**Six-axis bin picking arm**

**Who needs it and why**
- Plants that make plastic drain pipes pick them from bins by hand. The work is dull and hard to staff.
- They run and repair their machines themselves, so a fault must cost a small part and a short stop.
- Mid-priced product, 1,200 a year.

**What it does**
- A floor-mounted jointed arm with a gripper takes DN 50 pipes, 290 mm long and about 80 g, from a bin and offers them to a fixture.
- Pipes may lie wall to wall.

**Targets**
- Payload 20 kg, tool and work together; load moments of 44, 44 and 22 N m on the last three axes.
- Reach from base axis to wrist centre: at least 1.8 m.
- Turn about the base: at least 300° in all. Tool turn with air connected: at least 240° each way.
- A 90° swing at full stretch and full load: 1.2 s at most.
- Repeatability at the gripped part: ±0.5 mm.
- The straight wrist and the half metre behind it pass a 250 mm square opening.
- No loose lines ahead of the elbow.
- Mass with gripper: at most 320 kg, for the plants' hoists.

**Safety and repair**
- Without electric power the arm holds its pose and its pipe.
- An overrun at full speed on any of the three main axes must not wreck the arm.
- Two fitters with hand tools change any motor, or all the cables, within one shift.

**Surroundings and connections**
- Indoors, dust and splashes: IP54.
- Pedestal: four M16 anchors on a 298 mm square.
- Existing tools: Ø62 pilot, eight M4 and one Ø4 dowel on a Ø56 circle.
- Existing cabinet: 200 V three-phase servo supply, 90 V DC for brakes, 24 V for tools. Air at 6 bar.

## Design

**What the load asks of each axis**

The pipe weighs almost nothing; the 20 kg rating sizes the arm. A moment of 44 N m at 20 kg puts the load 44 / (20 × 9.81) = 0.224 m beyond the wrist centre. I choose links of 790 mm and 1,040 mm, with the forearm axis 250 mm above the elbow and the shoulder 150 mm ahead of the base axis. Reach is then 150 + 790 + √(250² + 1,040²) = 2,010 mm.

At full stretch the load asks 20 × 9.81 × 2.084 = 409 N m of the shoulder, J2. I estimate the arm's own weight at 850 N m more, so about 1,260 N m. The elbow, J3, sees 254 N m from the load and some 260 from its own weight.

A gas spring could balance the shoulder and allow a smaller drive. But an 11 N m motor through 161:1 at 0.8 efficiency gives 1,417 N m, and the reducer is rated at 1,400. That covers the need without a spring, which would be one more thing to wear and recharge. J3 has 5.2 N m through 141:1, limited to the reducer's 570 N m.

**Keeping hoses out of the pile**

With a solid wrist the air hoses would loop outside, and with 240° of tool turn each way those loops would drag through the pipes. So the wrist is hollow. The wrist body is carried from one side by a crossed roller bearing, its drive comes in from the right, and a conduit runs through the hollow spindle, the forearm and the Ø50 flange bore.

The motors of J5 and J6 could stand behind the elbow and drive through nested tubes, but those would fill the passage. I put both in the forearm, one behind the other. They weigh 2.1 and 1.7 kg and load J3 with about 26 N m, which it can spare. The widest place, from the wrist's oil plugs to its far side, is 213 mm, and the height is 136 mm.

Each wrist axis has the same 18:45 spur pair, then a bought hypoid pair. The totals are 75:1 for J4 and J5 and 50:1 for J6, which also has a ground mitre pair. With two thirds efficiency the motors of 1.5, 1.5 and 0.9 N m give 75, 75 and 30 N m, against load moments of 44, 44 and 22.

**The base and the swing**

The harness has to rise through J1, so its reducer is hollow, with a cable tube of 62 mm bore. The motor stands 113 mm off centre and drives through 23 and 90 teeth, then 36.75:1, in all 144:1. From 8 N m that makes 920 N m rated; the peak is 2,000. I estimate the inertia of the stretched, loaded arm with its rotor at 280 kg m². The acceleration is 7.1 rad/s², and 90° takes 2 × √(1.57 / 7.1) = 0.94 s.

**Housings**

At 1,200 a year, sand castings pay for their patterns, while die casting tools for pieces this large would not. The base is grey iron; turret and lower arm are ductile iron. From the elbow outward the housings are A356, since their weight loads J2 and J3. Walls are cored, and bearing and reducer seats are machined. The lower arm stands on one side only: the reducers have their own main bearings, so a fork is not needed, and the J2 motor takes the other side.

The two covers are moulded in ABS with draft and sides that lean where the mould shuts. Brackets, panels and flat covers are laser cut, so a change costs no tooling. The shafts that we make ourselves and the flange are 42CrMo4. The spur gears are case-hardened 16MnCr5, ground in the bore and on the faces. We have no tooth grinder, so I thin their teeth to leave room for distortion and accept the backlash.

**Stopping an overrun**

A stiff rubber-faced stop gives only a few millimetres, so its force would break a casting. I let cheap steel pieces bend instead. At J2 the moving arm brings about 1,230 J with gravity's help. A steel pin with a tapered waist bends at 73 kN or more; over 18 mm that takes about 1,300 J, and the castings have not met by then. The block that hits it is sunk 12 mm into the lower arm. With the strongest bar the force is about 89 kN, on 30 × 11.5 mm of recess wall: 258 MPa. Ductile iron bears that; A356, which yields near 185 MPa, would not.

J3 has a smaller pin of the same kind. With a 20 mm root it could load the J4 bearing with 2.9 kN m, against a static rating of 2.45. So its waist is 8% slimmer, 18.4 mm at the root: that gives 0.92³ = 0.78 of the force, and 2.3 kN m. Over the same way the pin also takes only 0.78 of the energy. At 180° a second it would bend further, and the rolled forearm would strike the lower arm, so the controller limits J3 to 150. That leaves (150 / 180)² = 0.69 of the moving energy, or about 0.74 of the whole with gravity's part. On J1 a 22 mm blade bends against a hardened pin; I estimate 2,400 J of capacity against 1,600 J.

**Gripper**

Vacuum cups seal poorly on a narrow round pipe that lies askew. I use a bought parallel air gripper with two vee fingers whose tips are 2 mm thick. Even 100 N a jaw with a friction of 0.25 holds 50 N, against a pipe weight of 0.8 N. That is far below 20 kg, so heavy work needs another tool on the flange. The valve's spring keeps the jaws shut without current.

**Cables**

Power, signals and air enter at the base's rear panel; the earth cable has its own screw on the foot. The harness lies in a coil in the base, with 970 mm free for J1's 170° each way: 175° a metre. At J4, 715 mm takes 200°, or 280° a metre. I specify torsion cable for 360° a metre. Clips, clamps or a gland hold the lines on both sides of each joint. The outer loop ends at the elbow.

**Assembly and service**

The base, its reducer and the turret go together upward; then come the lower arm with both main reducers, the elbow built on the bench, and the forearm. The wrist is shimmed on the bench and slides into the forearm as one unit, held by four M6 screws and two dowels. The finished, tested harness is laid after that, with its plugs on, and the covers close over it.

The motors of J1 to J4 come off from outside once their covers are off. The brakes in J2's and J3's motors hold the arm up, so before either comes off, the arm must hang from the hoist or rest on a prop, in whatever pose it has stopped. J4's brake keeps the forearm, which is heavier on one side, from rolling over, so the forearm must be tied before that motor comes off. The manual must say both. For J5 or J6 the fitter opens the forearm hatch, unplugs both, frees their cable clip, takes off the tool, draws the conduit and takes out the wrist unit. That is the slow job, and the price of the clear passage.

**Check against the brief**

- Payload and wrist moments: met by the motors' torque, but not yet shown for J5's gears. J6's gears react on J5, so full moments on both can ask 44 + 22 = 66 N m of J5. A 1.3 N m motor would make only 65, so J5 has the same 1.5 N m motor as J4, which makes 75 N m. It is 10 mm longer, and the forearm has the room. J5's hypoid pair is smaller than J4's and still has to be checked for this torque.
- Reach: met, 2,010 mm against 1,800. Base turn: met, 340° against 300°. Tool turn: met, 270° each way against 240° with the air connected.
- Swing: 0.94 s calculated; to be tested.
- Repeatability: to be tested. The J1 spur pair has up to 0.32 mm of backlash. At 2.37 m that gives 0.32 / 90 / 36.75 × 2,370 = 0.23 mm of lost motion, before the reducers and the wrist's gears add theirs. The whole must be summed against the ±0.5 mm.
- Opening: met, 213 × 136 mm against 250 mm square. No loose lines ahead of the elbow: to be tested. The conduit is held at both ends, but lies bare for about 210 mm between forearm and wrist, and may bulge when J5 bends.
- Mass: met by estimate. The links add up to about 275 kg against 320, which is over my own budget of 253 kg; that figure must be corrected.
- Loss of electric power: to be tested for the pose, missed for the pipe. Every motor has a spring brake, of which J2's must hold 1,260 / 161 = 7.8 N m, and the jaws stay shut. If the air fails too, nothing holds the pipe. A power cut can stop the compressor as well, so the gripper needs a pilot-operated check valve at its closing port.
- Overrun: to be proved by a crash test. J2's pin has only 6% to spare on an estimated energy, and J3's energy is known only as a share, so both must first be worked out from the final masses. After a J3 crash the J4 bearing must be checked: by calculation it sees 2.3 kN m, against a static rating of 2.45. With the forearm rolled, its cover may also be marked.
- Pipes wall to wall: missed. Fully open and at full depth, each finger must push its neighbour about 13 mm aside, which a jammed layer may refuse. The gripper needs a suction cup that reaches past the fingers and draws the pipe up between them; its hold on askew pipes has to be tested and the room for its slide checked, and it costs a second valve and another hose through the wrist.
- IP54: to be tested. The oil and grease rooms have lip seals, O-rings or gaskets, but the forearm is open behind and relies on sealed plugs.
- Pedestal, tool pattern, supplies and air: met, with four Ø18 holes on a 298 mm square; a Ø62 pilot, eight M4 and a Ø4 dowel on Ø56; 200 V motors, 90 V brakes and a 24 V valve; and a gripper for 6 bar.
- Repair within a shift: to be tested, with J5 and J6 as the worst case among the motors, and with a change of all the cables.
- Price: not costed. Whether it is mid-priced has to be worked out for 1,200 a year.

The model below doesn't have the suction cup or the gripper's check valve yet. These two and the check of J5's hypoid pair hold up its release.

design.py (build123d, millimetres) builds the pieces and their assembly, and ends with product, the parts list, where each made piece names the folder of its shop programs. Part 1 of 5:

FILE: design.py
"""Six-axis hollow-wrist arm with the long forearm, fitted with an air gripper for bin picking.

Each link has its own frame: x forward, y to the robot's left, z up, with the lower arm upright and the forearm level.
"""
import math
from functools import cache
from typing import NamedTuple

from build123d import *


X, Y, Z = Vector(1, 0, 0), Vector(0, 1, 0), Vector(0, 0, 1)

# ---------------------------------------------------------------- standards
FINE = {16: 1.5, 32: 1.5}  # the threads of the sight glass and the conduit glands
PITCH = {3: 0.5, 4: 0.7, 5: 0.8, 6: 1, 8: 1.25, 10: 1.5, 12: 1.75, **FINE}  # ISO 261
CLEARANCE = {3: 3.4, 4: 4.5, 5: 5.5, 6: 6.6, 8: 9, 10: 11, 12: 13.5}  # ISO 273
HEAD = {3: 5.5, 4: 7, 5: 8.5, 6: 10, 8: 13, 10: 16, 12: 18}  # ISO 4762
HEX = {3: 2.5, 4: 3, 5: 4, 6: 5, 8: 6, 10: 8, 12: 10}
BUTTON = {4: (7.6, 2.2, 2.5), 5: (9.5, 2.75, 3), 6: (10.5, 3.3, 4)}  # ISO 7380: head, height, hexagon
KEY = {9: (3, 3, 1.8, 1.4), 12: (4, 4, 2.5, 1.8), 14: (5, 5, 3, 2.3),
       24: (8, 7, 4, 3.3)}  # DIN 6885 by shaft: width, height, depth in the shaft, depth in the hub
SLIP, TIGHT = 0.04, 0.01  # a pilot's clearance and a bearing seat's interference, both on the shaft
J7 = -0.01  # a bore that grips a bearing's outer ring
LEAD_IN = 0.5
STOCK = 3  # machining stock on castings
DRAFT = math.tan(math.radians(1.5))
SHUT_OFF = math.tan(math.radians(3))  # where a mould's cavity shuts on its core
FACING_R = 25  # corner left where a faced pad runs into metal
LARGEST_POINTED_DRILL = 25
GASKET, GASKET_GAP = 1, 0.8  # free and squeezed
CORD, GROOVE_W, GROOVE_DEPTH = 2, 2.8, 1.55  # O-ring face grooves, ISO 3601-2
SMALL_CORD, SMALL_GROOVE_W, SMALL_GROOVE_DEPTH = 1.5, 1.9, 1.15  # an O-ring round a screw that stands in oil
SEAL_WASHER, SEAL_WASHER_T = {6: 9.9, 8: 13.9}, 1  # DIN 7603 A, copper, under plugs only
SHIM_T = 0.46  # nominal: each shim is chosen on the bench, to set its gear's contact pattern or backlash
PRELOAD = 0.02  # a spacer is ground to suit its housing and its pair of bearings, and this much short
NIP = 0.2  # a clamped bearing ring stands this far proud of its seat
SLOT_PLAY = 0.5  # a dowel's room at each end of its slot
DOWEL_POSITION = 0.02  # the zone of each hole of a dowel pair; both are reamed in one set-up or jig, and gauged on every piece
SLIDING = 0.02  # the play of a preloaded bearing's ring, which must not be squeezed
RAMP_ANGLE, RAMP_END = 25, {55: 51.3, 70: 65.8, 85: 80.4}  # DIN 3760: the end of a shaft over which a seal goes lip first
# Cap screws are of class 12.9. All but the plugs and the earth and battery lid screws are set with thread locker.
# Each earth screw is locked by its washers: toothed (DIN 6798 A) under the lug, plain (ISO 7089) and conical spring (DIN 6796) over it.
EARTH_WASHERS = {4: [(4.3, 8, 0.5), (4.3, 9, 0.8), (4.3, 9, 1)], 6: [(6.4, 11, 0.7), (6.4, 12, 1.6), (6.4, 14, 1.5)]}  # drawn pressed flat


# ---------------------------------------------------------------- how sizes are written
def frame(origin, z, x=None):
    """A place whose z runs along a shaft or screw."""
    return Location(Plane(origin, x_dir=x or (Y if abs(Vector(z).X) > 0.9 else X), z_dir=z))


def point(place, *xyz):
    return (place * Pos(Vector(*xyz))).position


def way(place, direction=Z):
    return point(place, direction) - place.position


def polar(radius, angle):
    return radius * math.cos(math.radians(angle)), radius * math.sin(math.radians(angle))


def ring(count, circle, place=Location(), start=0, skip=()):
    """The points of a bolt circle."""
    return [point(place, *polar(circle / 2, start + 360 * k / count)) for k in range(count) if k not in skip]


def grid(xs, ys, zs):
    return [Vector(x, y, z) for x in xs for y in ys for z in zs]


def oblong(u0, u1, v0, v1, radius=0):
    """An outline is a list of corners: u, v and the corner's radius."""
    return [(u0, v0, radius), (u1, v0, radius), (u1, v1, radius), (u0, v1, radius)]


def octagon(half, corner, radius=0):
    flat = half - corner
    return [(u, v, radius) for u, v in ((half, -flat), (half, flat), (flat, half), (-flat, half),
                                        (-half, flat), (-half, -flat), (-flat, -half), (flat, -half))]


def sector(inner, outer, half_angle, radius):
    """A piece of a ring, to both sides of +u."""
    def arc(r):
        return r / math.cos(math.radians(half_angle)), 0, r - 2 * radius

    return [(*polar(inner, -half_angle), radius), (*polar(outer, -half_angle), radius), arc(outer),
            (*polar(outer, half_angle), radius), (*polar(inner, half_angle), radius), arc(inner)]


class Cut(NamedTuple):
    """A machined feature: face, pocket, recess, seat (H7), lead-in, groove, track, spot, drill, ream, tap or keyway."""
    kind: str
    name: str
    out: Vector  # the way that its mouth looks
    at: list  # the middle of each mouth; two opposite corners of a face; the two ends of a keyway; origin and x of a track or recess
    d: float = 0
    depth: float = 0
    above: float = 0  # metal that stands over the mouth
    cored: float = 0  # the hole that is there before
    through: bool = False
    outline: list = []  # the wall of a recess; the middle line of a track, which is an O-ring groove that is not round

    def moved(self, place):
        return self._replace(out=way(place, self.out), at=[point(place, p) for p in self.at])


class Screws(NamedTuple):
    """A set of screws: it gives the holes of both pieces and the screws' places."""
    out: Vector  # toward the heads
    at: list  # on the tapped piece's face
    size: int
    length: int
    grip: float  # from that face to under the head
    standard: str = "ISO4762"
    sealed: bool = False  # the grip takes in a sealing washer
    washer: tuple = ()  # or a hardened one: bore, outside, thickness

    def moved(self, place):
        return self._replace(out=way(place, self.out), at=[point(place, p) for p in self.at])

    def within(self, place):
        return self.moved(place.inverse())

    def seats(self):
        return [Vector(p) + self.out * self.grip for p in self.at]

    def clear(self, sunk=0):
        _, seat, thickness = self.washer or (0, HEAD[self.size], self.sealed * SEAL_WASHER_T)
        metal = self._replace(grip=self.grip - thickness)
        holes = [Cut("drill", f"M{self.size} clearance", self.out, metal.seats(), CLEARANCE[self.size], metal.grip, through=True)]
        heads = [Cut("spot", f"M{self.size} heads", self.out, metal.seats(), seat + 1, above=sunk)]
        return heads + holes if sunk else holes

    def tapped(self, through=0):
        depth = through or math.ceil(self.length - self.grip + 1.5 * PITCH[self.size] + 0.2)
        return [Cut("tap", f"M{self.size}", self.out, self.at, self.size, depth, through=bool(through))]

    def o_ring_seats(self, out):
        return [Cut("spot", "O-ring seats", out, self.at, self.size + 2 * SMALL_GROOVE_W, SMALL_GROOVE_DEPTH)]

    def pierced(self):
        """As holes of a sheet that lies on z = 0."""
        return [(Vector(p).X, Vector(p).Y, CLEARANCE[self.size]) for p in self.at]


class Dowels(NamedTuple):
    """A set of pins across a joint: it gives the holes of both pieces and the pins' places."""
    out: Vector  # from the piece in which they stand
    at: list  # on that piece's face
    d: int
    length: int
    seated: float

    def moved(self, place):
        return self._replace(out=way(place, self.out), at=[point(place, p) for p in self.at])

    def seats(self):
        return [Cut("ream", "dowel holes", self.out, self.at, self.d, self.seated)]

    def holes(self, through=0):
        return [Cut("ream", "dowel holes", -self.out, self.at, self.d, through or self.length - self.seated + 0.5, through=bool(through))]

    def slots(self, through=0, toward=Vector()):
        """In place of holes, slots that point at the z axis or at another pin: their pins hold the piece against turning only."""
        half, depth = self.d / 2 + SLOT_PLAY, (through or self.length - self.seated) + 0.5
        return [Cut("keyway", "dowel slot", -self.out, [p + Vector(p.X - toward.X, p.Y - toward.Y).normalized() * end for end in (-half, half)],
                    self.d, depth) for p in self.at]

    def hole_and_slot(self, through=0):
        return self._replace(at=self.at[:1]).holes(through) + self._replace(at=self.at[1:]).slots(through, toward=self.at[0])


class Turned(NamedTuple):
    """A round piece along z. Each step is (diameter, up to z); a cone has two diameters."""
    start: float
    outside: list
    inside: list = []
    edge: float = 0.4


class Sheet(NamedTuple):
    """A sheet piece in the flat. A bend is (from, to, angle), and its flange lies to the left of that line."""
    thickness: float
    outline: list
    holes: list = []
    windows: list = []
    bends: list = []


class Gear(NamedTuple):
    module: float
    teeth: int
    start: float
    end: float


class Motor(NamedTuple):
    """A servo motor: its face is z = 0 and its shaft points up."""
    name: str
    square: float
    length: float
    pilot: float
    circle: float
    screw: int
    flange: float
    shaft: int
    shoulder: float
    tip: float
    plugs: tuple  # power and encoder
    mouth: Vector  # where its sockets look
    grams: int


class Reducer(NamedTuple):
    """A cycloidal reducer with its own main bearings: the carrier's face is z = 0."""
    name: str
    ratio: float
    carrier: float
    barrel: float
    flange: float
    levels: tuple  # the flange's two faces, the pilot's end, the carrier's end
    sleeve: float  # the input gear's hub
    grams: int


def moved(cuts, place):
    return [cut.moved(place) for cut in cuts]


def plugs(out, at, size=8):
    """Sealing bolts for grease or oil."""
    return Screws(out, at, size, size + 2, SEAL_WASHER_T, sealed=True)


def ramp(d):
    """The length of the lead-in for a shaft seal."""
    return round((d - RAMP_END[d]) / 2 / math.tan(math.radians(RAMP_ANGLE)), 1)


def end_plate(d, thickness, screw):
    """A hardened plate on a shaft's end, through which one screw clamps all that the shaft carries."""
    return Turned(0, [(d, thickness)], [(CLEARANCE[screw], thickness)], 0.3)


def earth_screws(out, at, size, length):
    return Screws(out, [at], size, length, sum(thickness for *_, thickness in EARTH_WASHERS[size]))


def spare_holes(out, at, size, depth, above=0):
    """Tapped holes for the user's equipment, spot-faced where they lie in a cast face."""
    return [Cut("spot", "equipment seats", out, at, 2 * size, above=above)] * bool(above) + [Cut("tap", f"M{size}", out, at, size, depth)]


def wrapped(circles):
    """The outline that lies tight round circles (u, v, radius), given anticlockwise."""
    normals = [math.degrees(math.atan2(b[1] - a[1], b[0] - a[0]) - math.acos((a[2] - b[2]) / math.dist(a[:2], b[:2])))
               for a, b in zip(circles, circles[1:] + circles[:1])]
    outline = []
    for (u, v, radius), come, go in zip(circles, normals[-1:] + normals[:-1], normals):
        count = math.ceil((go - come) % 360 / 120)
        turn = (go - come) % 360 / count
        for k in range(count):
            du, dv = polar(radius / math.cos(math.radians(turn / 2)), come + turn * (k + 0.5))
            outline.append((u + du, v + dv, radius))
    return outline


# ---------------------------------------------------------------- axes and pose
SHOULDER_X, SHOULDER_Z, ARM_LENGTH, ELBOW_RISE, FOREARM_LENGTH, FLANGE_X = 150, 525, 790, 250, 1040, 100
POSE = {"J1": 0, "J2": -30, "J3": 50, "J4": 38, "J5": -26, "J6": -30}  # J1
# J3 is reckoned against the lower arm. J5 and J6 have the limits that hold with tool lines through the wrist.
RANGE = {"J1": (-170, 170), "J2": (-100, 160), "J3": (-190, 85), "J4": (-200, 200), "J5": (-140, 140), "J6": (-270, 270)}

BASE = Location()
TURRET = BASE * Rot(0, 0, POSE["J1"])
ARM = TURRET * Pos(SHOULDER_X, 0, SHOULDER_Z) * Rot(0, POSE["J2"], 0)
ELBOW_ON_ARM = Pos(0, 0, ARM_LENGTH)
ELBOW = ARM * ELBOW_ON_ARM * Rot(0, POSE["J3"], 0)
FOREARM = ELBOW * Pos(0, 0, ELBOW_RISE) * Rot(POSE["J4"], 0, 0)
HEAD_ON_FOREARM = Pos(FOREARM_LENGTH, 0, 0)
GEARBOX = FOREARM * HEAD_ON_FOREARM  # on the forearm, at the wrist centre
WRIST = GEARBOX * Rot(0, POSE["J5"], 0)
ALONG_X, ALONG_RIGHT = frame((0, 0, 0), X), frame((0, 0, 0), -Y)
ROLL = WRIST * Rot(POSE["J6"], 0, 0) * ALONG_X  # turns with the flange, z out of the wrist centre
TOOL_ON_ROLL = frame((0, 0, FLANGE_X), Z, Y)
TOOL = ROLL * TOOL_ON_ROLL

# Mastering: at zero a gauge pin passes through both links of J1, J2 or J3, and the two notches of J4, J5 or J6 line up
GAUGE_D, MARK_W = 6, 3
GAUGE = {"J1": (-142, 56), "J2": polar(118, 131), "J3": polar(92, -52)}  # from each axis
J6_MARK = 105  # degrees round the flange, between the screws; the tool adapter repeats the notch that it covers


def gauge_hole(out, at, depth, through=False):
    return Cut("ream", "gauge pin hole", out, [at], GAUGE_D, depth, through=through)


def zero_mark(out, start, end, depth=1.5):
    return Cut("keyway", "zero mark", out, [start, end], MARK_W, depth)


# ---------------------------------------------------------------- motors and reducers
SERVO = "AC servo motor 200 V {} with 90 V spring brake, absolute encoder and shaft seal, IP67"
LARGE_PLUGS, SMALL_PLUGS = ("M23 6", "M12 8"), ("M12 power 6", "M8 8")
MOTORS = {
    "J1": Motor(SERVO.format("2.5 kW 8 N m 11.5 A"), 130, 210, 110, 145, 8, 14, 24, 12, 58, LARGE_PLUGS, -Y, 9600),
    "J2": Motor(SERVO.format("3 kW 11 N m 16 A"), 130, 232, 110, 145, 8, 14, 24, 12, 58, LARGE_PLUGS, Y, 12000),
    "J3": Motor(SERVO.format("1.5 kW 5.2 N m 7 A"), 90, 195, 80, 100, 6, 10, 14, 8, 32, ("M17 6", "M12 8"), Y, 5600),
    "J4": Motor(SERVO.format("0.5 kW 1.5 N m 3 A"), 60, 145, 50, 70, 5, 6.5, 9, 12, 26.5, SMALL_PLUGS, Z, 2100),
    "J5": Motor(SERVO.format("0.5 kW 1.5 N m 3 A"), 60, 145, 50, 70, 5, 6.5, 9, 12, 26.5, SMALL_PLUGS, Z, 2100),
    "J6": Motor(SERVO.format("0.3 kW 0.9 N m 2 A"), 60, 125, 50, 70, 5, 6.5, 9, 12, 26.5, SMALL_PLUGS, -Z, 1700)}
MOTOR_PILOT_H = 3
SHAFT_SCREW = {9: 3, 14: 5, 24: 8}  # the thread in each shaft's end
SOCKET = {"M23 6": 32, "M17 6": 24, "M12 8": 19, "M12 power 6": 20, "M8 8": 13}  # each socket's width


def motor_screws(axis, place, length):
    motor = MOTORS[axis]
    return Screws(-Z, ring(4, motor.circle, start=45), motor.screw, length, motor.flange).moved(place)


def motor_seat(axis, place):
    return Cut("seat", f"{axis} motor pilot", -Z, [(0, 0, 0)], MOTORS[axis].pilot, MOTOR_PILOT_H + 1).moved(place)


def motor_bore(axis, place, wall):
    """The motor's pilot runs right through the wall, and is bored in one set-up with the reducer's recess."""
    depth, pilot = wall - CARRIER_RECESS, MOTORS[axis].pilot
    return moved([Cut("seat", f"{axis} motor pilot", Z, [(0, 0, depth)], pilot, depth + 1),
                  Cut("lead-in", f"{axis} motor pilot", -Z, [(0, 0, 0)], pilot, LEAD_IN)], place)


def grease_way(place, depth):
    return moved([Cut("drill", "grease way", Z, NIPPLE.at, 6, depth), *NIPPLE.tapped()], place)


REDUCERS = {"J2": Reducer("cycloidal reducer 161:1, 1400 N m", 161, 160, 186, 221, (34, 58, 76, 85), 38, 15800),
            "J3": Reducer("cycloidal reducer 141:1, 570 N m", 141, 124, 140, 168, (33, 53, 67, 71), 26, 7200)}
CARRIER_RECESS, CASE_START = 4, 6
NIPPLE = Screws(Z, [(0, 0, 0)], 8, 8, 0)  # DIN 71412 A, sealed by its taper thread: grease goes in here and out at the plugs
INPUT_SCREWS = {"J2": Screws(Z, [(0, 0, MOTORS["J2"].tip)], 8, 35, 22), "J3": Screws(Z, [(0, 0, MOTORS["J3"].tip)], 5, 50, 41)}

# ---------------------------------------------------------------- what holds the cables
BRACKET_T = 4.76
TRUNK_D, J4_CABLES_D, WRIST_CABLES_D, TOOL_CONDUIT_D, ARM_CONDUIT_D, ARM_SLEEVE_D = 31, 12, 14, 16.5, 34.5, 22  # the bores that grip them
CLIP_W, CLIP_WALL, CLIP_SCREW = 15, 2.5, Screws(Z, [(0, 0, 0)], 5, 8, 2)  # cushioned clips, DIN 3016
GLAND_THREAD, GLAND_IN, GLAND_H, GLAND_GRIP = 32, 12, 32, 20


def clip_centre(bore):
    """Where the cable lies in a clip whose screw stands on z."""
    return Vector(bore / 2 + 11, 0, bore / 2 + CLIP_WALL + 0.1)


# ---------------------------------------------------------------- base
FOOT, FOOT_H, ANCHOR_SQUARE, ANCHOR_D, LOCATOR_D = 343, 24, 298, 18, 12  # four M16 anchors and two locating pins
BASE_H, BASE_WALL, BASE_ROOF = 236, 15, 202
BASE_FOOT_PLAN, BASE_TOP_PLAN = octagon(156, 78, 60), octagon(136, 79.5, 130)
PANEL_X, PANEL_T, PANEL_HALF, PANEL_LOW, PANEL_HIGH = -164, 4.76, 112, 34, 206
PANEL_AT = frame((PANEL_X - GASKET_GAP, 0, 0), -X, -Y)  # u across, v up
PANEL_OUTLINE = oblong(-PANEL_HALF, PANEL_HALF, PANEL_LOW, PANEL_HIGH, 8)
PANEL_WINDOW = oblong(20 - PANEL_HALF, PANEL_HALF - 20, 52, 188, 12)
PANEL_SCREWS = Screws(-X, grid([PANEL_X], (9 - PANEL_HALF, PANEL_HALF - 9), (44, 120, 196)), 5, 12, GASKET_GAP + PANEL_T)
SOCKET_AT = {"Power": Pos(0, 120, PANEL_T), "Signal": Pos(68, 140, PANEL_T)}  # each is 57 wide over its levers
SOCKET_HOLES = {"Power": 130, "Signal": 83}  # heavy-duty housings of sizes 24B and 10B
SOCKET_WINDOW = {name: oblong(-17.5, 17.5, 9 - span / 2, span / 2 - 9, 3) for name, span in SOCKET_HOLES.items()}
SOCKET_SCREWS = {name: Screws(Z, grid((-16, 16), (-span / 2, span / 2), [0]), 4, 10, 5.5) for name, span in SOCKET_HOLES.items()}
AIR_INLET_AT, AIR_INLET_D = Pos(68, 66, PANEL_T), 12
EARTH_SCREWS = earth_screws(-Z, (36, 70, 0), 4, 8)
BASE_EARTH = earth_screws(Z, (-110, 147, FOOT_H - 2), 6, 16)  # on a bare spot face, for the earth cable from the cabinet
BATTERY_AT = frame((-66, 120, PANEL_T), Z, Y)
BATTERY_CASE, CELL_D, CELL_LENGTH = (132, 58, 29.4), 26.2, 50  # IEC LR14 cells
BATTERY_SCREWS = Screws(Z, grid((-27, 27), [0], [0]), 4, 8, 3, "ISO7380")
LID_T = 3
LID_SCREWS = Screws(Z, grid((-60, 60), [0], [BATTERY_CASE[2]]), 4, 12, LID_T, "ISO7380")
BASE_BRACKET_AT = frame((0, 0, BASE_ROOF - BRACKET_T), Z, -Y)
ROOF_CIRCLE = 98  # the dry ring between two of the reducer's O-rings
BASE_BRACKET_SCREWS = Screws(Z, [(*polar(ROOF_CIRCLE / 2, angle), BASE_ROOF) for angle in (-120, -60)], 6, 30, 23)
BASE_FLOOR_D, BASE_FLOOR_T, BASE_FLOOR_Z = 326, 1.9, 5.5  # sunk into the foot; the harness's coil glides on it
BASE_FLOOR_SCREWS = Screws(-Z, [*grid((-35, 35), (-152, 152), [BASE_FLOOR_Z]), Vector(-154, 0, BASE_FLOOR_Z)], 5, 10, BASE_FLOOR_T, "ISO7380")

# ---------------------------------------------------------------- J1 drive
J1_REDUCER, J1_REDUCER_RATIO = "hollow cycloidal reducer 36.75:1, 980 N m", 36.75
J1_SEAT, TURRET_Z, DECK_Z = BASE_H - CARRIER_RECESS, 300, 392
J1_AT = Pos(0, 0, J1_SEAT)  # the reducer and the double gear stand here
J1_CARRIER_D, J1_PILOT_D, J1_CASE_D, J1_FACE = 176, 222, 270, TURRET_Z - J1_SEAT
J1_CARRIER_H, J1_PILOT_H = 72, 12  # the pilot centres the turret before the upper bearing enters its seat
J1_BEARING, J1_BALL_D, J1_BEARING_Z = (80, 100, 10), 5.5, (50, 126)  # 61816
# The upper outer ring slides in the turret's H7 bore, and a wave spring in the room over it preloads both bearings.
J1_FLOAT, WAVE_SPRING, WAVES, WAVE_FREE = 3, (90, 99.5, 0.8), 5, 5
J1_SEAL, J1_SEAL_Z = (70, 85, 8), 372
J1_WHEEL, J1_PINION, J1_WHEEL_Z = Gear(2, 90, 0, 20), Gear(2, 23, 26, 49), 100
J1_CENTRES = J1_WHEEL.module * (J1_WHEEL.teeth + J1_PINION.teeth) / 2
J1_WHEEL_AT = frame((0, 0, J1_WHEEL_Z), Z, Y)
J1_MOTOR_AT, J1_ROTOR_AT = (frame((0, J1_CENTRES, DECK_Z), -Z, x) for x in (-X, Y))
# The shop has no tooth grinder. The spur gears are hobbed thin enough for what the quench adds (up to 0.12 in J1's mesh, 0.05 in the
# wrist's), and their bores and faces are then ground true to the teeth
BACKLASH = 0.08  # a gear, times the module
CABLE_TUBE = Turned(-4, [(82 - SLIP, 0), (J1_SEAL[0], 168 - ramp(J1_SEAL[0])), (J1_SEAL[0], RAMP_END[J1_SEAL[0]], 168)], [(62, 168)], 1)
J1_WEB = 14  # nearly as thick as the rim, for the quench
J1_WHEEL_BLANK = Turned(0, [(J1_WHEEL.module * (J1_WHEEL.teeth + 2), J1_WHEEL.end)], [(86, J1_WEB), (118, 122, J1_WEB + 2), (122, J1_WHEEL.end)])
J1_PINION_BLANK = Turned(0, [(39, J1_PINION.start), (J1_PINION.module * (J1_PINION.teeth + 2), J1_PINION.end)], [(24, J1_PINION.end)])
J1_CIRCLE, J1_DISC_ROOM = 142, (28, 40)
J1_CARRIER_SCREWS = Screws(Z, ring(9, J1_CIRCLE, J1_AT, 10), 12, 70, 52)
# Grease goes from the turret's nipple past the spur wheel, down two ways in the carrier to the discs, and out below through the base's roof.
J1_INLETS, J1_OUTLET = ring(3, J1_CIRCLE, Pos(0, 0, J1_CARRIER_H), 30, skip=[2]), Vector(0, -J1_CIRCLE / 2)
J1_DRAIN = plugs(-Y, [Vector(0, -134, 217)])
J1_WHEEL_SCREWS = Screws(Z, ring(6, 106), 6, 25, J1_WEB)
J1_PINION_SCREWS, J1_END_PLATE = Screws(Z, [(0, 0, MOTORS["J1"].tip)], 8, 25, 9), end_plate(36, 6, 8)
TURRET_SCREWS = Screws(Z, ring(16, 248, Pos(0, 0, TURRET_Z), 11.25, skip=(0, 3, 4, 15)), 8, 60, 46)
J1_MOTOR_SCREWS = motor_screws("J1", J1_MOTOR_AT, 30)

# ---------------------------------------------------------------- turret
TURRET_R, TURRET_RIM_Z, DECK_R = 160, 346, 108
RIM_FLAT_AT = Rot(0, 0, -46) * Pos(TURRET_R, 0, 313) * Rot(0, 65, 0)  # a cast flat leaves the arm room for the forward buffer's stroke
CHEEK_Y, CHEEK_RIGHT = 20, 40  # the wall that carries the shoulder
CHEEK = [(48, 380, 0), (48, 412, 12), (18, 435, 14), (18, 466, 14), (50, 500, 40), (50, 632, 46), (250, 632, 80),
         (250, 470, 90), (152, 312, 0), (100, 312, 0)]
CHEEK_PAD_X, CHEEK_PAD_Z = 45, (552, 578)  # a pad with two equipment holes
MOTOR_BOSS = [(-44, 306, 14), (44, 306, 14), (74, 362, 14), (74, 401, 5), (-74, 401, 5), (-74, 362, 14)]
J2_MOTOR_AT = frame((SHOULDER_X, CHEEK_Y, SHOULDER_Z), -Y, Z)
J2_CARRIER_AT = frame((SHOULDER_X, CARRIER_RECESS - CHEEK_RIGHT, SHOULDER_Z), -Y)
J2_CARRIER_SCREWS = Screws(Y, ring(8, 140, J2_CARRIER_AT, 22.5), 12, 55, 40)
J2_MOTOR_SCREWS = motor_screws("J2", J2_MOTOR_AT, 30)
RIM_BOSS_X, RIM_BOSS_Y, RIM_BOSS_Z = (-68, 68), 154, 319
# The robot is hoisted by both eyes, without its tool and in its transport pose, where it hangs level: J2 at 6 and J3 at 85 degrees.
EYEBOLTS = Screws(Z, grid((102, 164), [-9], [628]), 12, 20.5, 0)  # DIN 580, 340 kg each
J1_PLUG = plugs(Z, [(0, -86, DECK_Z)])  # shut while the grease is changed, then opened to let the pressure off
TURRET_NIPPLES = [Rot(0, 0, 135) * frame((TURRET_R + 0.5, 0, 325), X), frame((250, -20, SHOULDER_Z), X)]  # J1 and J2

# Stops of J2 and J3: steel pins, met by a steel block just beyond both of the controller's limits.
# Each pin's shank stands in a bored seat, which takes the blow; the screw only keeps it there.
BUFFER_HEAD_D, J1_STOP_R, J2_STOP_R, J3_STOP_R = 38, 164, 132, 115
# J2's pins bend along their tapered waists, and so brake an overrun at full speed before the castings meet. A bent pin is replaced:
# its screw lies down in the shank, stays straight, and is reached through the bore with a ball-end key
J2_BUFFER_ANGLES, J2_OVERRUN = (214, 267), 0.5
J2_SHANK_D, J2_SEATED, J2_BUFFER_H = 34, 48, 48
J2_ROOT, J2_NECK = (14, 3, 5), (11, 36, 6)  # the waist's ends: radius, height over the seat, fillet
J2_BUFFER_MOUTHS = [point(frame((SHOULDER_X, 2 - CHEEK_RIGHT, SHOULDER_Z), -Y), *polar(J2_STOP_R, a)) for a in J2_BUFFER_ANGLES]
J2_BUFFERS = Screws(-Y, [p + Y * J2_SEATED for p in J2_BUFFER_MOUTHS], 6, 25, 16)
J2_BUFFER_BLANK = Turned(-J2_SEATED, [(J2_SHANK_D - SLIP, J2_NECK[1]), (BUFFER_HEAD_D, J2_BUFFER_H)], edge=LEAD_IN)
# J2's block is sunk into the arm, whose iron takes the blow; the screws only hold it down. Its slanted ends meet the pins square
BLOCK_R, BLOCK_W, BLOCK_CORNER, STOP_BLOCK_H = 129, 30, 6, 28
BLOCK_SUNK, BLOCK_PLAY, BLOCK_RIM, BLOCK_FLOOR = 12, 0.1, 10, 20  # the recess: depth, play a side, iron round it and under it
BLOCK_HALF = (180 - (RANGE["J2"][1] - RANGE["J2"][0] + J2_BUFFER_ANGLES[1] - J2_BUFFER_ANGLES[0]) / 2 - J2_OVERRUN
              - math.degrees(math.asin(BUFFER_HEAD_D / 2 / J2_STOP_R)))
STOP_BLOCK = [(side * (BLOCK_R + v) * math.tan(math.radians(BLOCK_HALF)), v, r) for side, v, r in oblong(-1, 1, -BLOCK_W / 2, BLOCK_W / 2, BLOCK_CORNER)]
BLOCK_SCREWS = Screws(Z, grid((-13, 13), [0], [0]), 10, 35, 17)
# Stop of J1: at 170.5 degrees the dog's blade meets a hardened pin in the base, and bends. It yields at 85 kN and takes 2400 J before it
# slips over the pin; the stretched arm with its load and rotor brings 1600 J at full speed. A bent dog is replaced
DOG_D, DOG_SEATED, BLADE_T, BLADE_LENGTH, BLADE_TOP, BLADE_ROOT_R = 40, 70, 22, 61, -2, 8
STOP_DOG, DOG_AT = Turned(-BLADE_LENGTH, [(DOG_D - SLIP, DOG_SEATED)], edge=1), Pos(-J1_STOP_R, 0, TURRET_Z)
PIN_D, PIN_SEATED, PIN_H = 32, 80, 20
J1_BUFFER, J1_BUFFER_AT = Turned(-PIN_SEATED, [(PIN_D + 4 * TIGHT, PIN_H)], edge=1), Pos(J1_STOP_R, 0, BASE_H)
DOG_LUG, DOG_LUG_HALF, STOP_RIB, STOP_RIB_SOLID = oblong(-206, -100, 285, 382, 10), 42, oblong(100, 210, -58, 58, 24), 100
DOG_SCREWS = Screws(Y, [point(DOG_AT, 0, DOG_D / 2 - 1, 58)], 8, 30, 14)  # it keeps the dog in its seat, with the blade square to the pin
# J3's pin bends as J2's do. It is solid, and its screw holds it from the motor side, under the elbow cover
J3_SHANK_D, J3_SEATED, J3_BUFFER_H = 30, 37, 42
J3_ROOT, J3_NECK = (9.2, 0, 5), (6.9, 23.5, 5)  # the waist's ends: radius, height over the seat, fillet; slim, to spare the J4 bearing
J3_BUFFER_BLANK = Turned(-J3_SEATED, [(J3_SHANK_D - SLIP, J3_NECK[1]), (BUFFER_HEAD_D, J3_BUFFER_H)], edge=LEAD_IN)
# J3's block is an arc that fills all of the circle which its one buffer does not travel
J3_BUFFER_ANGLE, J3_OVERRUN = 22, 0.5
J3_BLOCK_HALF = 180 - (RANGE["J3"][1] - RANGE["J3"][0]) / 2 - J3_OVERRUN - math.degrees(math.asin(BUFFER_HEAD_D / 2 / J3_STOP_R))
J3_BLOCK, J3_BLOCK_H = sector(100, 124, J3_BLOCK_HALF, 3), 22
J3_BLOCK_SCREWS = Screws(Z, [Vector(polar(112, angle)) for angle in (-7, 7)], 10, 25, 11)
J3_BLOCK_DOWELS = Dowels(Z, [Vector(polar(112, angle)) for angle in (-19, 19)], 12, 28, 13)

# Turret cover, on a floor plate; the harness leaves it through a notch on the right
COVER_WALL, FLOOR_T = 3.5, 6.35
EAR_HOLE_D = 6.2  # for M5, with room for the scatter of the mouldings' shrinkage
HOOD_AT = Pos(0, 0, DECK_Z + FLOOR_T)
HOOD_REAR, HOOD_REAR_H = [(26, -62, 40), (26, 259, 40), (-90, 259, 60), (-174, 160, 60), (-174, -62, 42)], 270
HOOD_FRONT, HOOD_FRONT_H = oblong(-64, 240, 29, 264, 38), 246
HOOD_PANEL, HOOD_PANEL_H = oblong(-82, 8, -71, -20, 13), 200
HOOD_FIELD, HOOD_FIELD_DEPTH = oblong(-67, -7, 22, 182, 6), 0.8  # sunk into the panel
EXIT_X, EXIT_Y, EXIT_DIP = -124, -80, 22  # the floor's tongue, bent down
HOOD_MOUTH, HOOD_MOUTH_H = oblong(EXIT_X - 43, EXIT_X + 64, -67, -14, 8), 104  # it stiffens the notch
HOOD_EDGE, HOOD_BLEND = 28, 2
HOOD_SCREWS = Screws(Z, [(-184, 20, 0), (-10, 273, 0), (170, 273, 0), (250, 90, 0)], 5, 10, COVER_WALL, "ISO7380")
HOOD_TOP_SCREWS = HOOD_SCREWS._replace(at=grid((-54, -20), [38], [HOOD_REAR_H - COVER_WALL]))
FLOOR_SCREWS = Screws(Z, [(-88, 56, DECK_Z), (88, 48, DECK_Z)], 6, 16, FLOOR_T)
STAND_SCREWS = Screws(Z, grid((-92, -62), [-12], [DECK_Z]), 6, 20, FLOOR_T + BRACKET_T)
CLAMP, CLAMP_CENTRES = (82, 22, 21.5), 66  # a shell of the conduit clamp: length, width, height
CLAMP_HOLES = grid((-CLAMP_CENTRES / 2, CLAMP_CENTRES / 2), [0], [0])

# ---------------------------------------------------------------- lower arm
HUB_Y, SHOULDER_R, ELBOW_R, WAIST, WAIST_IN, WAIST_OUT, ARM_WALL = -94, 112, 88, 124, -135, -212, 7
WAIST_FROM, WAIST_TO = 265, 635
ARM_BOW = [(HUB_Y - 2, -130, 0), (HUB_Y - 2, 150, 120), (WAIST_IN, 290, 120), (WAIST_IN, 585, 60), (HUB_Y - 2, 660, 40),
           (HUB_Y - 2, 900, 0), (-140, 900, 0), (WAIST_OUT, 690, 90), (WAIST_OUT, 240, 90), (-144, -130, 0)]  # y, z
SHOULDER_SCOOP_Y, ELBOW_SCOOP_Y, SCOOP_RIM = -137, -129, 21
CASE_AT = {"J2": frame((0, HUB_Y + REDUCERS["J2"].levels[1], 0), -Y),
           "J3": frame((0, HUB_Y + REDUCERS["J3"].levels[1], ARM_LENGTH), -Y)}
CASE_SCREWS = {"J2": Screws(Y, ring(16, 204, frame((0, HUB_Y, 0), -Y), 11.25), 8, 40, 24),
               "J3": Screws(Y, ring(12, 156, frame((0, HUB_Y, ARM_LENGTH), -Y), 15), 6, 30, 20)}
BLOCK_PAD_AT = Rot(0, 270 - (sum(J2_BUFFER_ANGLES) + sum(RANGE["J2"])) / 2, 0) * frame((0, HUB_Y, BLOCK_R), Y, -X)  # at mid-range, opposite the buffers
BLOCK_AT = BLOCK_PAD_AT * Pos(0, 0, -BLOCK_SUNK)
J3_BLOCK_AT = frame((0, HUB_Y, ARM_LENGTH), Y) * Rot(0, 0, 180 - J3_BUFFER_ANGLE + sum(RANGE["J3"]) / 2)
J2_PLUGS = plugs(-Y, grid((-50, 50), [SHOULDER_SCOOP_Y + 1.5], [0]))
J3_PLUG = plugs(-Y, [(0, ELBOW_SCOOP_Y + 1.5, ARM_LENGTH)])
CORE_WINDOWS, CORE_WINDOW_D = (335, 450, 565), 46
ARM_CLAMP_Z, ARM_PAD_Y = (268, 640), WAIST_OUT + 2.5
ARM_CLAMP_AT = [frame((0, ARM_PAD_Y, z), -Y) for z in ARM_CLAMP_Z]
ARM_COVER_T = 1.52
ARM_COVER_AT = frame((0, ARM_PAD_Y - 2 * CLAMP[2], 0), -Y)
ARM_COVER_SCREWS = Screws(-Y, [point(at, p) for at in ARM_CLAMP_AT for p in CLAMP_HOLES], 6, 55, 2 * CLAMP[2] + ARM_COVER_T)

# ---------------------------------------------------------------- first two stages of J4, J5 and J6
# Each stage stands on its housing's face: z runs along the hypoid pinion, x from the motor to the wheel.
PINION, WHEEL = Gear(1, 18, 2, 15), Gear(1, 45, 0, 9)
CENTRES = PINION.module * (PINION.teeth + WHEEL.teeth) / 2
MOTOR_PLATE_T, WHEEL_Z, CARTRIDGE_Z, CARTRIDGE_LENGTH, CARTRIDGE_D = 12, 5, 19, 72, 40
PINION_BEARING = (15, 35, 11.75)  # 30202 tapered rollers, back to back: they take the hypoid's thrust
CONE, CUP = (*PINION_BEARING[:2], 11), (*PINION_BEARING[:2], 10)  # ISO 355: each ring is narrower than the pair
PINION_SPAN, CONE_SPAN = CARTRIDGE_LENGTH - 2 * PINION_BEARING[2], CARTRIDGE_LENGTH - 2 * CONE[2]
PINION_BLANK = Turned(0, [(15, PINION.start), (PINION.teeth + 2, PINION.end)], [(9, PINION.end)], 0.3)
WHEEL_BLANK = Turned(0, [(WHEEL.teeth + 2, WHEEL.end), (20, CARTRIDGE_Z - WHEEL_Z)], [(12, CARTRIDGE_Z - WHEEL_Z)], 0.3)
CARTRIDGE = Turned(0, [(53, 4), (CARTRIDGE_D - SLIP, CARTRIDGE_LENGTH)],
                   [(35 + J7, PINION_BEARING[2]), (30, PINION_BEARING[2] + PINION_SPAN), (35 + J7, CARTRIDGE_LENGTH)])
CARTRIDGE_FLATS = 24.5  # they let the J5 and J6 flanges stand side by side
PINION_SPACER = Turned(0, [(20, CONE_SPAN - PRELOAD)], [(15.5, CONE_SPAN - PRELOAD)], 0.3)
CARTRIDGE_SCREWS = Screws(-Z, ring(4, 47, Pos(0, 0, 4 + SHIM_T), 45), 3, 12, 4 + SHIM_T)
CHAMBER_DEPTH = CARTRIDGE_Z + 4 + SHIM_T
PINION_SCREWS, PINION_END_PLATE = Screws(Z, [(-CENTRES, 0, PINION.end - 0.5)], 3, 10, 3), end_plate(14, 2.5, 3)
# The wheel's screw pulls 8 kN through hub, cones and spacer, against 3.3 kN of thrust at peak torque.
WHEEL_SCREWS, WHEEL_END_PLATE = Screws(-Z, [(0, 0, WHEEL_Z + 0.5)], 5, 16, 4.5), end_plate(20, 4, 5)
GEAR_FACE_X, PINION_Y, J4_PINION_X, J4_FACE_Z = -150, -108, 170, 80
STAGE = {"J4": frame((J4_PINION_X, 30, J4_FACE_Z), Z, Y),
         "J5": frame((GEAR_FACE_X, PINION_Y, 30), X, Vector(0, *polar(1, 165))),
         "J6": frame((GEAR_FACE_X, PINION_Y, -20), X, -Y)}
CARTRIDGE_AT = {axis: frame(point(stage, 0, 0, CARTRIDGE_Z), way(stage)) for axis, stage in STAGE.items()}
HYPOID_RATIO = {"J4": 30, "J5": 30, "J6": 20}
HYPOID_HEAD = {"J4": (19, 101, 121), "J5": (19, 105, 126), "J6": (14, 125, 141)}  # the pinion's teeth: diameter, from, to
CROSS_END = 112  # the cross shaft ends inside the J6 ring's hub
SPLINE_TEETH, SPLINE_ROOT, SPLINE_TIP = 24, 18.2, 19.8  # DIN 5480, 20 x 0.8, hardened and tight on the flanks
RING_SEAT = {"J4": 142.5, "J5": 81, "J6": 87}  # the face under each ring's shim
HYPOID_RING = {"J4": Turned(RING_SEAT["J4"] + SHIM_T, [(150, 160)], [(97, 156), (114, 160)]),
               "J5": Turned(RING_SEAT["J5"] + SHIM_T, [(85, 87.5), (108, 98)], [(46, 87), (76, 98)]),
               "J6": Turned(RING_SEAT["J6"] + SHIM_T, [(25, 88.5), (34, 93), (64, 100.5), (30, CROSS_END + 0.5)], [(18, CROSS_END + 0.5)])}
FAR_MOTOR = 187  # the J5 motor stands this much behind the J6 motor
WRIST_MOTOR_AT = {"J4": frame(point(STAGE["J4"], -CENTRES, 0, -MOTOR_PLATE_T), Z, Y),
                  "J5": frame(point(STAGE["J5"], -CENTRES, 0, -MOTOR_PLATE_T - FAR_MOTOR), X, -Y),
                  "J6": frame(point(STAGE["J6"], -CENTRES, 0, -MOTOR_PLATE_T), X, -Y)}
WRIST_MOTOR_SCREWS = {axis: motor_screws(axis, at, 12) for axis, at in WRIST_MOTOR_AT.items()}  # in blind holes, as oil lies behind
WHEEL_TRACK_R, PINION_TRACK_R = 30, 16  # the O-ring round the spur chambers

# ---------------------------------------------------------------- elbow
WEB_Y, WEB_RIGHT, PAD_Z = -2, 45, 98
# The neck from the web to the J4 box has a round relief at each side, into which the faces above it run out.
J4_BOX = [(135, J4_FACE_Z + 0.5, 0), (141, J4_FACE_Z - 5, 0), (210, J4_FACE_Z - 5, 4), (210, 112, 10), (198, 132, 20), (198, 180, 0), (135, 180, 0)]
NECK_OUTLINE = [(120, J4_FACE_Z + 0.5, 13), *J4_BOX[:-1], (113, 180, 0), (113, 135, 12), (82, 135, 14), (64, PAD_Z + 4, 10), (-62, PAD_Z + 4, 10)]
WEB = [(-84, -84, 80), (62, -84, 40), (134, -42, 20), (134, 50, 10), (120, 60, 8), *NECK_OUTLINE, (-84, 36, 60)]
J4_BOX_Y, SHELF_Y, SHELF_Z = 66, 57, 63  # the shelf over the J3 motor runs on into the J4 box, and widens the neck
SHELF = [(-75, SHELF_Z, 4), (120, SHELF_Z, 3), *NECK_OUTLINE]
SHELF_RIB, REAR_PAD_X, REAR_PAD_Z = oblong(-76, -58, 77, 88, 4.5), -85, (-12, 20)
ROLL_FROM, ROLL_TO, ROLL_HALF = 112, 236, 103
# rows of a loft: along, from and to across, half height, chamfers at from and to, corner radius
ROLL_ROWS = [(104, -ROLL_HALF, ROLL_HALF, ROLL_HALF, 50, 50, 22), (178, -ROLL_HALF, ROLL_HALF, ROLL_HALF, 52, 52, 24),
             (244, -64, 64, 64, 35, 35, 40)]
J4_AT = frame((0, 0, ELBOW_RISE), X)
J3_MOTOR_AT = frame((0, WEB_Y, 0), -Y)
J3_CARRIER_AT = frame((0, CARRIER_RECESS - WEB_RIGHT, 0), -Y)
J3_CARRIER_SCREWS = Screws(Y, [p for start in (-24, 0, 24) for p in ring(4, 106, J3_CARRIER_AT, start)], 8, 40, 27.6,
                           washer=(8.4, 16, 1.6))
J3_NIPPLE = frame((11, -23, -84), -Z)
J3_MOTOR_SCREWS = motor_screws("J3", J3_MOTOR_AT, 20)
J3_BUFFER_AT = frame(point(frame((0, -WEB_RIGHT, 0), -Y), *polar(J3_STOP_R, J3_BUFFER_ANGLE)), -Y)
J3_BUFFER_SCREW = Screws(-Z, [(0, 0, -J3_SEATED)], 6, 16, WEB_RIGHT + WEB_Y - J3_SEATED)
# The harness is laid with its plugs on: into a split clamp on the neck's right side, and over the step behind the J4 cover.
ELBOW_BRACKET_AT = frame((99, -WEB_RIGHT, 107), -Y) * Rot(0, 0, -15)
ELBOW_BRACKET_SCREWS = Screws(Z, grid([0], (-12, 12), [0]), 6, 16, BRACKET_T)

ELBOW_CLIP_AT, J4_CLIP_AT = frame((84, 12, 128), Z, -X), frame((144, J4_BOX_Y, 112), Y) * Rot(0, 0, -20)
BRACKET_SCREWS = Screws(Z, grid((-9, 9), [0], [0]), 5, 12, BRACKET_T)
TOP_PAD, TOP_PAD_HALF, TOP_PAD_Z = (120, 180), 30, ELBOW_RISE + ROLL_HALF + 4
ELBOW_COVER_AT = frame((0, WEB_Y, 0), Y)  # v points down
ELBOW_COVER, ELBOW_COVER_H = [(-58, -58, 38), (122, -58, 24), (122, 26, 24), (62, 58, 30), (-58, 58, 38)], 208
ELBOW_COVER_GATE, GATE_POCKET_W, GATE_POCKET_DEPTH = (20, 58 - COVER_WALL / 2), 10, 1  # the gate's scar lies sunk in the rim
ELBOW_COVER_SCREWS = Screws(Z, [(-67, -20, 0), (-8, 67, 0), (82, 57, 0)], 5, 12, COVER_WALL, "ISO7380")
J4_COVER_T, J4_COVER_PILOT, J4_COVER_PLAY = 12, 164, 0.12  # a milled bore needs more play than a bored one
J4_COVER = octagon(ROLL_HALF - 2, 50, 20)
J4_BACK = ROLL_FROM - J4_COVER_T
J4_COVER_SCREWS = Screws(-Z, ring(8, 190, Pos(0, 0, ROLL_FROM), 22.5), 6, 16, 5.5)
J4_PLUGS = plugs(-Z, ring(2, 146, Pos(0, 0, J4_BACK), 90))
ROLL_BRACKET_AT, ROLL_BRACKET_REACH = frame((70, 21, J4_BACK), -Z, -Y), 68
# The forearm runs in one crossed roller bearing, whose preload lies between its own steel rings
J4_BEARING, J4_BEARING_X, J4_CLAMP_T = (90, 130, 16), 200, 6.35
J4_BEARING_END = J4_BEARING_X + J4_BEARING[2]
# Both rings are sliding fits on ground seats, clamped by their faces. The outer seat is too large for the boring head, so it is a steel
# sleeve: two dowels, in a hole and a slot, centre it, and retaining compound beds it in the milled bore
J4_SLEEVE_D, J4_SLEEVE_T, J4_CLAMP_D, J4_CLAMP_CIRCLE, BEDDING = 136, 4, 158, 145, 0.2
J4_SLEEVE_FACE, J4_SLEEVE_END = J4_BEARING_X + NIP + J4_SLEEVE_T, J4_BEARING_END + J4_SLEEVE_T
J4_SLEEVE = Turned(J4_BEARING_X + NIP, [(J4_CLAMP_D, J4_SLEEVE_FACE), (J4_SLEEVE_D - BEDDING, J4_SLEEVE_END)],
                   [(J4_BEARING[1] + SLIDING, J4_BEARING_END), (118, J4_SLEEVE_END)])
J4_CLAMP_SCREWS = Screws(-Z, ring(16, J4_CLAMP_CIRCLE, Pos(0, 0, J4_SLEEVE_FACE), 11.25), 5, 20, J4_SLEEVE_T + NIP + J4_CLAMP_T)
J4_SLEEVE_DOWELS = Dowels(-Z, ring(2, J4_CLAMP_CIRCLE, Pos(0, 0, J4_SLEEVE_FACE), 45), 4, 10, 6.5)
LIP_SEAL, NOSE_SEAL, J4_SEAL_X = (85, 100, 7), (100, 115, 9), (103, 223)  # narrow shaft seals
PASSAGE, SPINDLE_START, NECK_X = 50, 101, 238
SPINDLE_END = NECK_X - NIP  # clear of the forearm, which seats on the seal sleeve alone
SPINDLE = Turned(SPINDLE_START, [(RAMP_END[LIP_SEAL[0]], LIP_SEAL[0], SPINDLE_START + ramp(LIP_SEAL[0])), (LIP_SEAL[0], 133), (124, RING_SEAT["J4"]),
                                 (97 - SLIP, J4_BEARING_X), (J4_BEARING[0] - SLIDING, J4_BEARING_END - 0.3), (85 - SLIP, SPINDLE_END)],
                 [(76, 224), (PASSAGE, SPINDLE_END)], 0.8)
# The forearm's screws clamp the bearing's inner ring through this sleeve, whose ends are ground parallel
SEAL_SLEEVE = Turned(J4_BEARING_END, [(NOSE_SEAL[0], NECK_X)], [(85 + 2 * GROOVE_DEPTH, J4_BEARING_END + GROOVE_W), (85, NECK_X)])
J4_RING_SCREWS = Screws(-Z, ring(8, 110, Pos(0, 0, HYPOID_RING["J4"].start)), 5, 16, 9.5 + SHIM_T)
FOREARM_CIRCLE = 64
FOREARM_SCREWS = Screws(-Z, ring(12, FOREARM_CIRCLE, Pos(0, 0, NECK_X), 15), 6, 30, 14)
FOREARM_DOWELS = Dowels(Z, ring(2, FOREARM_CIRCLE + 8, Pos(0, 0, NECK_X)), 6, 16, 8)  # in place of a bored pilot
J4_PLATE_AT = Pos(J4_PINION_X, 0, J4_FACE_Z)
J4_PLATE = oblong(-33, 33, -45, 64, 6)
J4_PLATE_SCREWS = Screws(-Z, grid((J4_PINION_X - 26, J4_PINION_X + 26), (-38, 57), [J4_FACE_Z]), 5, 20, MOTOR_PLATE_T)
DOWEL_D, DOWEL_DEPTH = 5, 10
J4_PLATE_DOWELS = Dowels(-Z, grid((J4_PINION_X - 12, J4_PINION_X + 12), [-37], [J4_FACE_Z]), DOWEL_D, 16, DOWEL_DEPTH)
GUARD_X, GUARD_T = 206, 3.04
GUARD_AT = frame((GUARD_X, 0, 0), X)
GUARD_SCREWS = Screws(X, grid([GUARD_X], (-24, 4), [96]), 5, 10, GUARD_T)

# Solenoid valve on its plate
VALVE_PLATE_AT = Pos(0, 0, PAD_Z)
VALVE_PLATE_SCREWS = Screws(Z, grid((-35, 35), [-18], [PAD_Z]), 8, 20, FLOOR_T)
VALVE_AT = Pos(-5, 40, PAD_Z + FLOOR_T)
VALVE, VALVE_FOOT = (96, 36, 74), 6
VALVE_SCREWS = Screws(Z, grid((-32, 32), (-25, 25), [0]), 5, 12, VALVE_FOOT)

# ---------------------------------------------------------------- forearm and wrist gear housing
# A wiper closes the forearm toward the work. Its rear bore is open, so each plug in it seals on one round cable
NECK, BULGE_Y, BULGE_HALF = 54, -140, 64
FOREARM_END = FOREARM_LENGTH + GEAR_FACE_X - MOTOR_PLATE_T
FOREARM_ROWS = [(230, -58, 58, 58, 32, 32, 40), (300, -NECK, NECK, NECK, 28, 28, 24), (488, -NECK - 2, NECK, NECK, 26, 28, 20),
                (516, -118, NECK, BULGE_HALF - 2, 24, 32, 14), (548, BULGE_Y - 1, NECK, BULGE_HALF, 22, 34, 14),
                (775, BULGE_Y - 1, NECK, BULGE_HALF, 22, 34, 14), (812, BULGE_Y - 1, 42, BULGE_HALF, 22, 36, 14),
                (846, BULGE_Y - 1, -28, BULGE_HALF, 22, 12, 12), (874, BULGE_Y - 1, -31, BULGE_HALF, 22, 10, 10)]
COLLAR = [(x, -NECK - 2 - rise, NECK + rise, NECK + rise, 26 + rise / 2, 28 + rise / 2, 20 + rise) for x, rise in ((460, -1), (465, 3), (475, 3), (480, -1))]
COLLAR_ROOM = [(x, -48.8 - rise, 48 + rise, 48 + rise, 23 + rise / 2, 25 + rise / 2, 16 + rise)
               for x, rise in ((460, -1.5), (466, 2.5), (474, 2.5), (480, -1.5))]  # the core follows the collar, so the wall stays even
FOREARM_ROOM = [(268, -30, 30, 30, 16, 16, 20), (300, -48, 48, 48, 25, 25, 20), (494, -49, 48, 48, 23, 25, 16),
                (523, -112, 48, 56, 22, 29, 10), (556, -132, 48, 58, 17, 31, 10), (773, -132, 48, 58, 17, 31, 10),
                (806, -132, 36, 58, 17, 32, 10), (840, -132, -34, 57, 16, 9, 8), (862, -132, -41, 57, 16, 5, 6),
                (925, -132, -41, 57, 16, 5, 6)]  # the wrist unit passes its cast walls with 3 to 5 mm to spare
BAND_HALF, BAND_T, FOREARM_BAND_T = 68, 14, 20
BAND = oblong(-143, -28, -BAND_HALF, BAND_HALF, 9)  # y, z of the flanges and the plate between forearm and gear housing
# The inner pair of screws is driven from the front, past the wrist, and the outer pair from the rear, along the forearm's chamfers.
BAND_SCREW_Z = (7 - BAND_HALF, BAND_HALF - 7)
HOUSING_SCREWS = Screws(X, grid([GEAR_FACE_X - MOTOR_PLATE_T], [-34.5], BAND_SCREW_Z), 6, 35, MOTOR_PLATE_T + BAND_T - 2)
BAND_SCREWS = Screws(-X, grid([GEAR_FACE_X], [-135.5], BAND_SCREW_Z), 6, 45, MOTOR_PLATE_T + FOREARM_BAND_T)
BAND_DOWELS = grid([GEAR_FACE_X], [-35], (-40, 40))
HATCH, HATCH_WINDOW, HATCH_Y, HATCH_T = oblong(550, 842, -44, 44, 8), oblong(566, 826, -34, 34, 10), BULGE_Y + 2, 3.04
HATCH_AT = frame((0, HATCH_Y - GASKET_GAP, 0), -Y)
HATCH_SCREWS = Screws(-Y, grid((558, 696, 834), [HATCH_Y], (-38.5, 38.5)), 4, 10, GASKET_GAP + HATCH_T)
GUIDE_END, GUIDE_D, GUIDE_BORE = 842, 48.3, 44.5  # 1 1/2 inch pipe
GUIDE_TUBE = Turned(804, [(GUIDE_D, GUIDE_END)], [(GUIDE_BORE, GUIDE_END)], 0)  # it lines the mouth in which the tool conduit slides
WIPER = Turned(GUIDE_END - 12, [(GUIDE_BORE + 1.2, GUIDE_END), (GUIDE_D, GUIDE_END + 3)], [(39, GUIDE_END + 1), (TOOL_CONDUIT_D + 1, GUIDE_END + 3)])
BLANKING_SCREWS = Screws(Z, grid((600, 680, 760), [-70], [BULGE_HALF]), 5, 6, 0, "ISO7380")  # they close the equipment holes
WRIST_PLATE_AT = frame((GEAR_FACE_X, 0, 0), X)
WRIST_PLATE_SCREWS = Screws(-X, grid([GEAR_FACE_X], (-58, -84), (-57, 57)), 4, 16, 7.5)
# The J5 motor's stand is a closed block that reaches over the J6 motor. It carries the drive shaft's rear bearing
STAND_AT = frame(WRIST_MOTOR_AT["J5"].position, X, -Z)
MOTOR_STAND = [(30, 0, 1), (30, 60, 1), (11, 60, 10), (11, FAR_MOTOR, 1), (-30, FAR_MOTOR, 1), (-30, 0, 1)]
MOTOR_STAND_W, STAND_BEARING_Z, STAND_ROWS = 58, 51, (-20, 23.5)  # the first row of screws stands in the oil
MOTOR_STAND_SCREWS = Screws(Z, grid((-23, 3), STAND_ROWS, [FAR_MOTOR]), 5, 16, 6.5)
WET_STAND_SCREWS = MOTOR_STAND_SCREWS._replace(at=MOTOR_STAND_SCREWS.at[::2])
STAND_DOWELS = Dowels(Z, grid([-10], STAND_ROWS, [FAR_MOTOR]), DOWEL_D, 12, 6.5)
SHAFT_BEARING, SHAFT_SEAL = (12, 24, 6), (14, 20, 3)  # 6901
COUPLING, COUPLING_SCREWS = Turned(14, [(25, 25), (24, 37), (25, 48)], [(9, 48)], 0.3), grid([0], [8], (19.5, 42.5))  # from the motor's face
J5_MOTOR_Z = -MOTOR_PLATE_T - FAR_MOTOR
DRIVE_SHAFT = Turned(J5_MOTOR_Z + 35.5, [(9 - SLIP / 2, J5_MOTOR_Z + STAND_BEARING_Z - 1), (12 + TIGHT, J5_MOTOR_Z + STAND_BEARING_Z + SHAFT_BEARING[2]),
                                         (14, -SHAFT_BEARING[2]), (12 + TIGHT, -0.3), (9 - SLIP / 2, PINION.end - 0.5)], edge=0.3)
CLIP_PLATE_T, CLIP_PLATE_AT = 3.04, STAND_AT * frame((0, -MOTOR_STAND_W / 2, 0), -Y, Z)  # behind the hatch: u forward, v up
CLIP_PLATE_SCREWS = Screws(Z, grid((17, 33), [-10], [0]), 5, 10, CLIP_PLATE_T)
INNER_Y, OUTER_Y, GEAR_ROOM_D = 63, 140, 118  # the gear housing's two faces, to the right of the wrist centre
HOUSING_ROWS = [(-144, -141, -48, 64, 22, 12, 8), (-122, -141, -52, 64, 22, 14, 8), (-104, -137, -65, 63, 22, 14, 8),
                (-20, -135, -66, 62, 16, 12, 8)]
BARREL = octagon(67, 35, 10)
GEAR_COVER_T = 6.35
GEAR_COVER_AT = frame((0, -OUTER_Y - GASKET_GAP, 0), -Y)
GEAR_COVER_SCREWS = Screws(-Y, [Vector(u, -OUTER_Y, v) for u, v, _ in octagon(59.5, 31.5)], 4, 12, GASKET_GAP + GEAR_COVER_T)
OIL_PLUGS = plugs(Z, grid((-36, 36), [0], [GEAR_COVER_T]), 6)
SIGHT_GLASS = Screws(Z, [(0, 40, GEAR_COVER_T)], 16, 7, 0)

# ---------------------------------------------------------------- wrist; lengths run out from the wrist centre
ROLLER_BEARING, J5_BEARING_Y, J6_BEARING_X = (80, 96, 8), 73, 62  # crossed rollers
WRIST_R, WRIST_DISC, WRIST_BARREL, MITRE_ROOM_D = 59, (26, 54), (19, 67), 90
CROSS_BEARING, CROSS_BEARING_Y = (20, 37, 9), (50, 78)  # 7904, back to back
J5_HUB = Turned(50, [(MITRE_ROOM_D - SLIP, WRIST_DISC[1]), (114, 61.5), (85, J5_BEARING_Y), (80 + TIGHT, RING_SEAT["J5"] - NIP), (46 - SLIP, 87)],
                [(37 + J7, 59), (33, 78), (37 + J7, 87)])
J5_HUB_SCREWS = Screws(Z, ring(12, 103, Pos(0, 0, WRIST_DISC[1]), skip=(0, 6)), 4, 10, 3.3)
# The J5 ring and the flange bear on the inner rings alone, and so clamp them. A pilot centres each gear, and one dowel keys it by a
# radial slot, with which the gear is ordered. Without the screws' friction, the peak torque would shear J5's dowel with 160 MPa and J6's with 100.
J5_RING_CIRCLE, J5_JOINT = 66, Pos(0, 0, RING_SEAT["J5"] - NIP)
J5_RING_SCREWS = Screws(Z, ring(8, J5_RING_CIRCLE, J5_JOINT), 5, 14, 6 + NIP)
J5_RING_DOWELS = Dowels(Z, ring(1, J5_RING_CIRCLE, J5_JOINT, 22.5), 6, 16, 10)
CLAMP_RING_T, GEAR_FLOOR_Y = 3.42, J5_BEARING_Y + ROLLER_BEARING[2] - NIP
CLAMP_RING_SCREWS = Screws(Z, ring(8, 104, Pos(0, 0, GEAR_FLOOR_Y), 22.5), 4, 10, NIP + CLAMP_RING_T, "ISO7380")
CLAMP_RING_THREAD = 7.5  # these holes stop short of the lip seal's seat, which lies behind them
# The mitre gears are bought as a ground pair. A shim behind each sets 0.02 of backlash, which is 1.6 minutes of arc
MITRE = Gear(2.5, 34, 34, 47)
MITRE_ADDENDUM, MITRE_DEDENDUM, MITRE_THINNING = 2, 2.6, 0.01
MITRE_CONE, MITRE_RECESS = (72.6, 85, 39.8), (66, 37.5)
CROSS_SHAFT = Turned(MITRE.start, [MITRE_CONE, (85, 48.8), (25, CROSS_BEARING_Y[0] - SHIM_T), (20 + TIGHT, RING_SEAT["J6"] - 0.3)],
                     [MITRE_RECESS, (0, RING_SEAT["J6"] - 0.3)], 0.3)
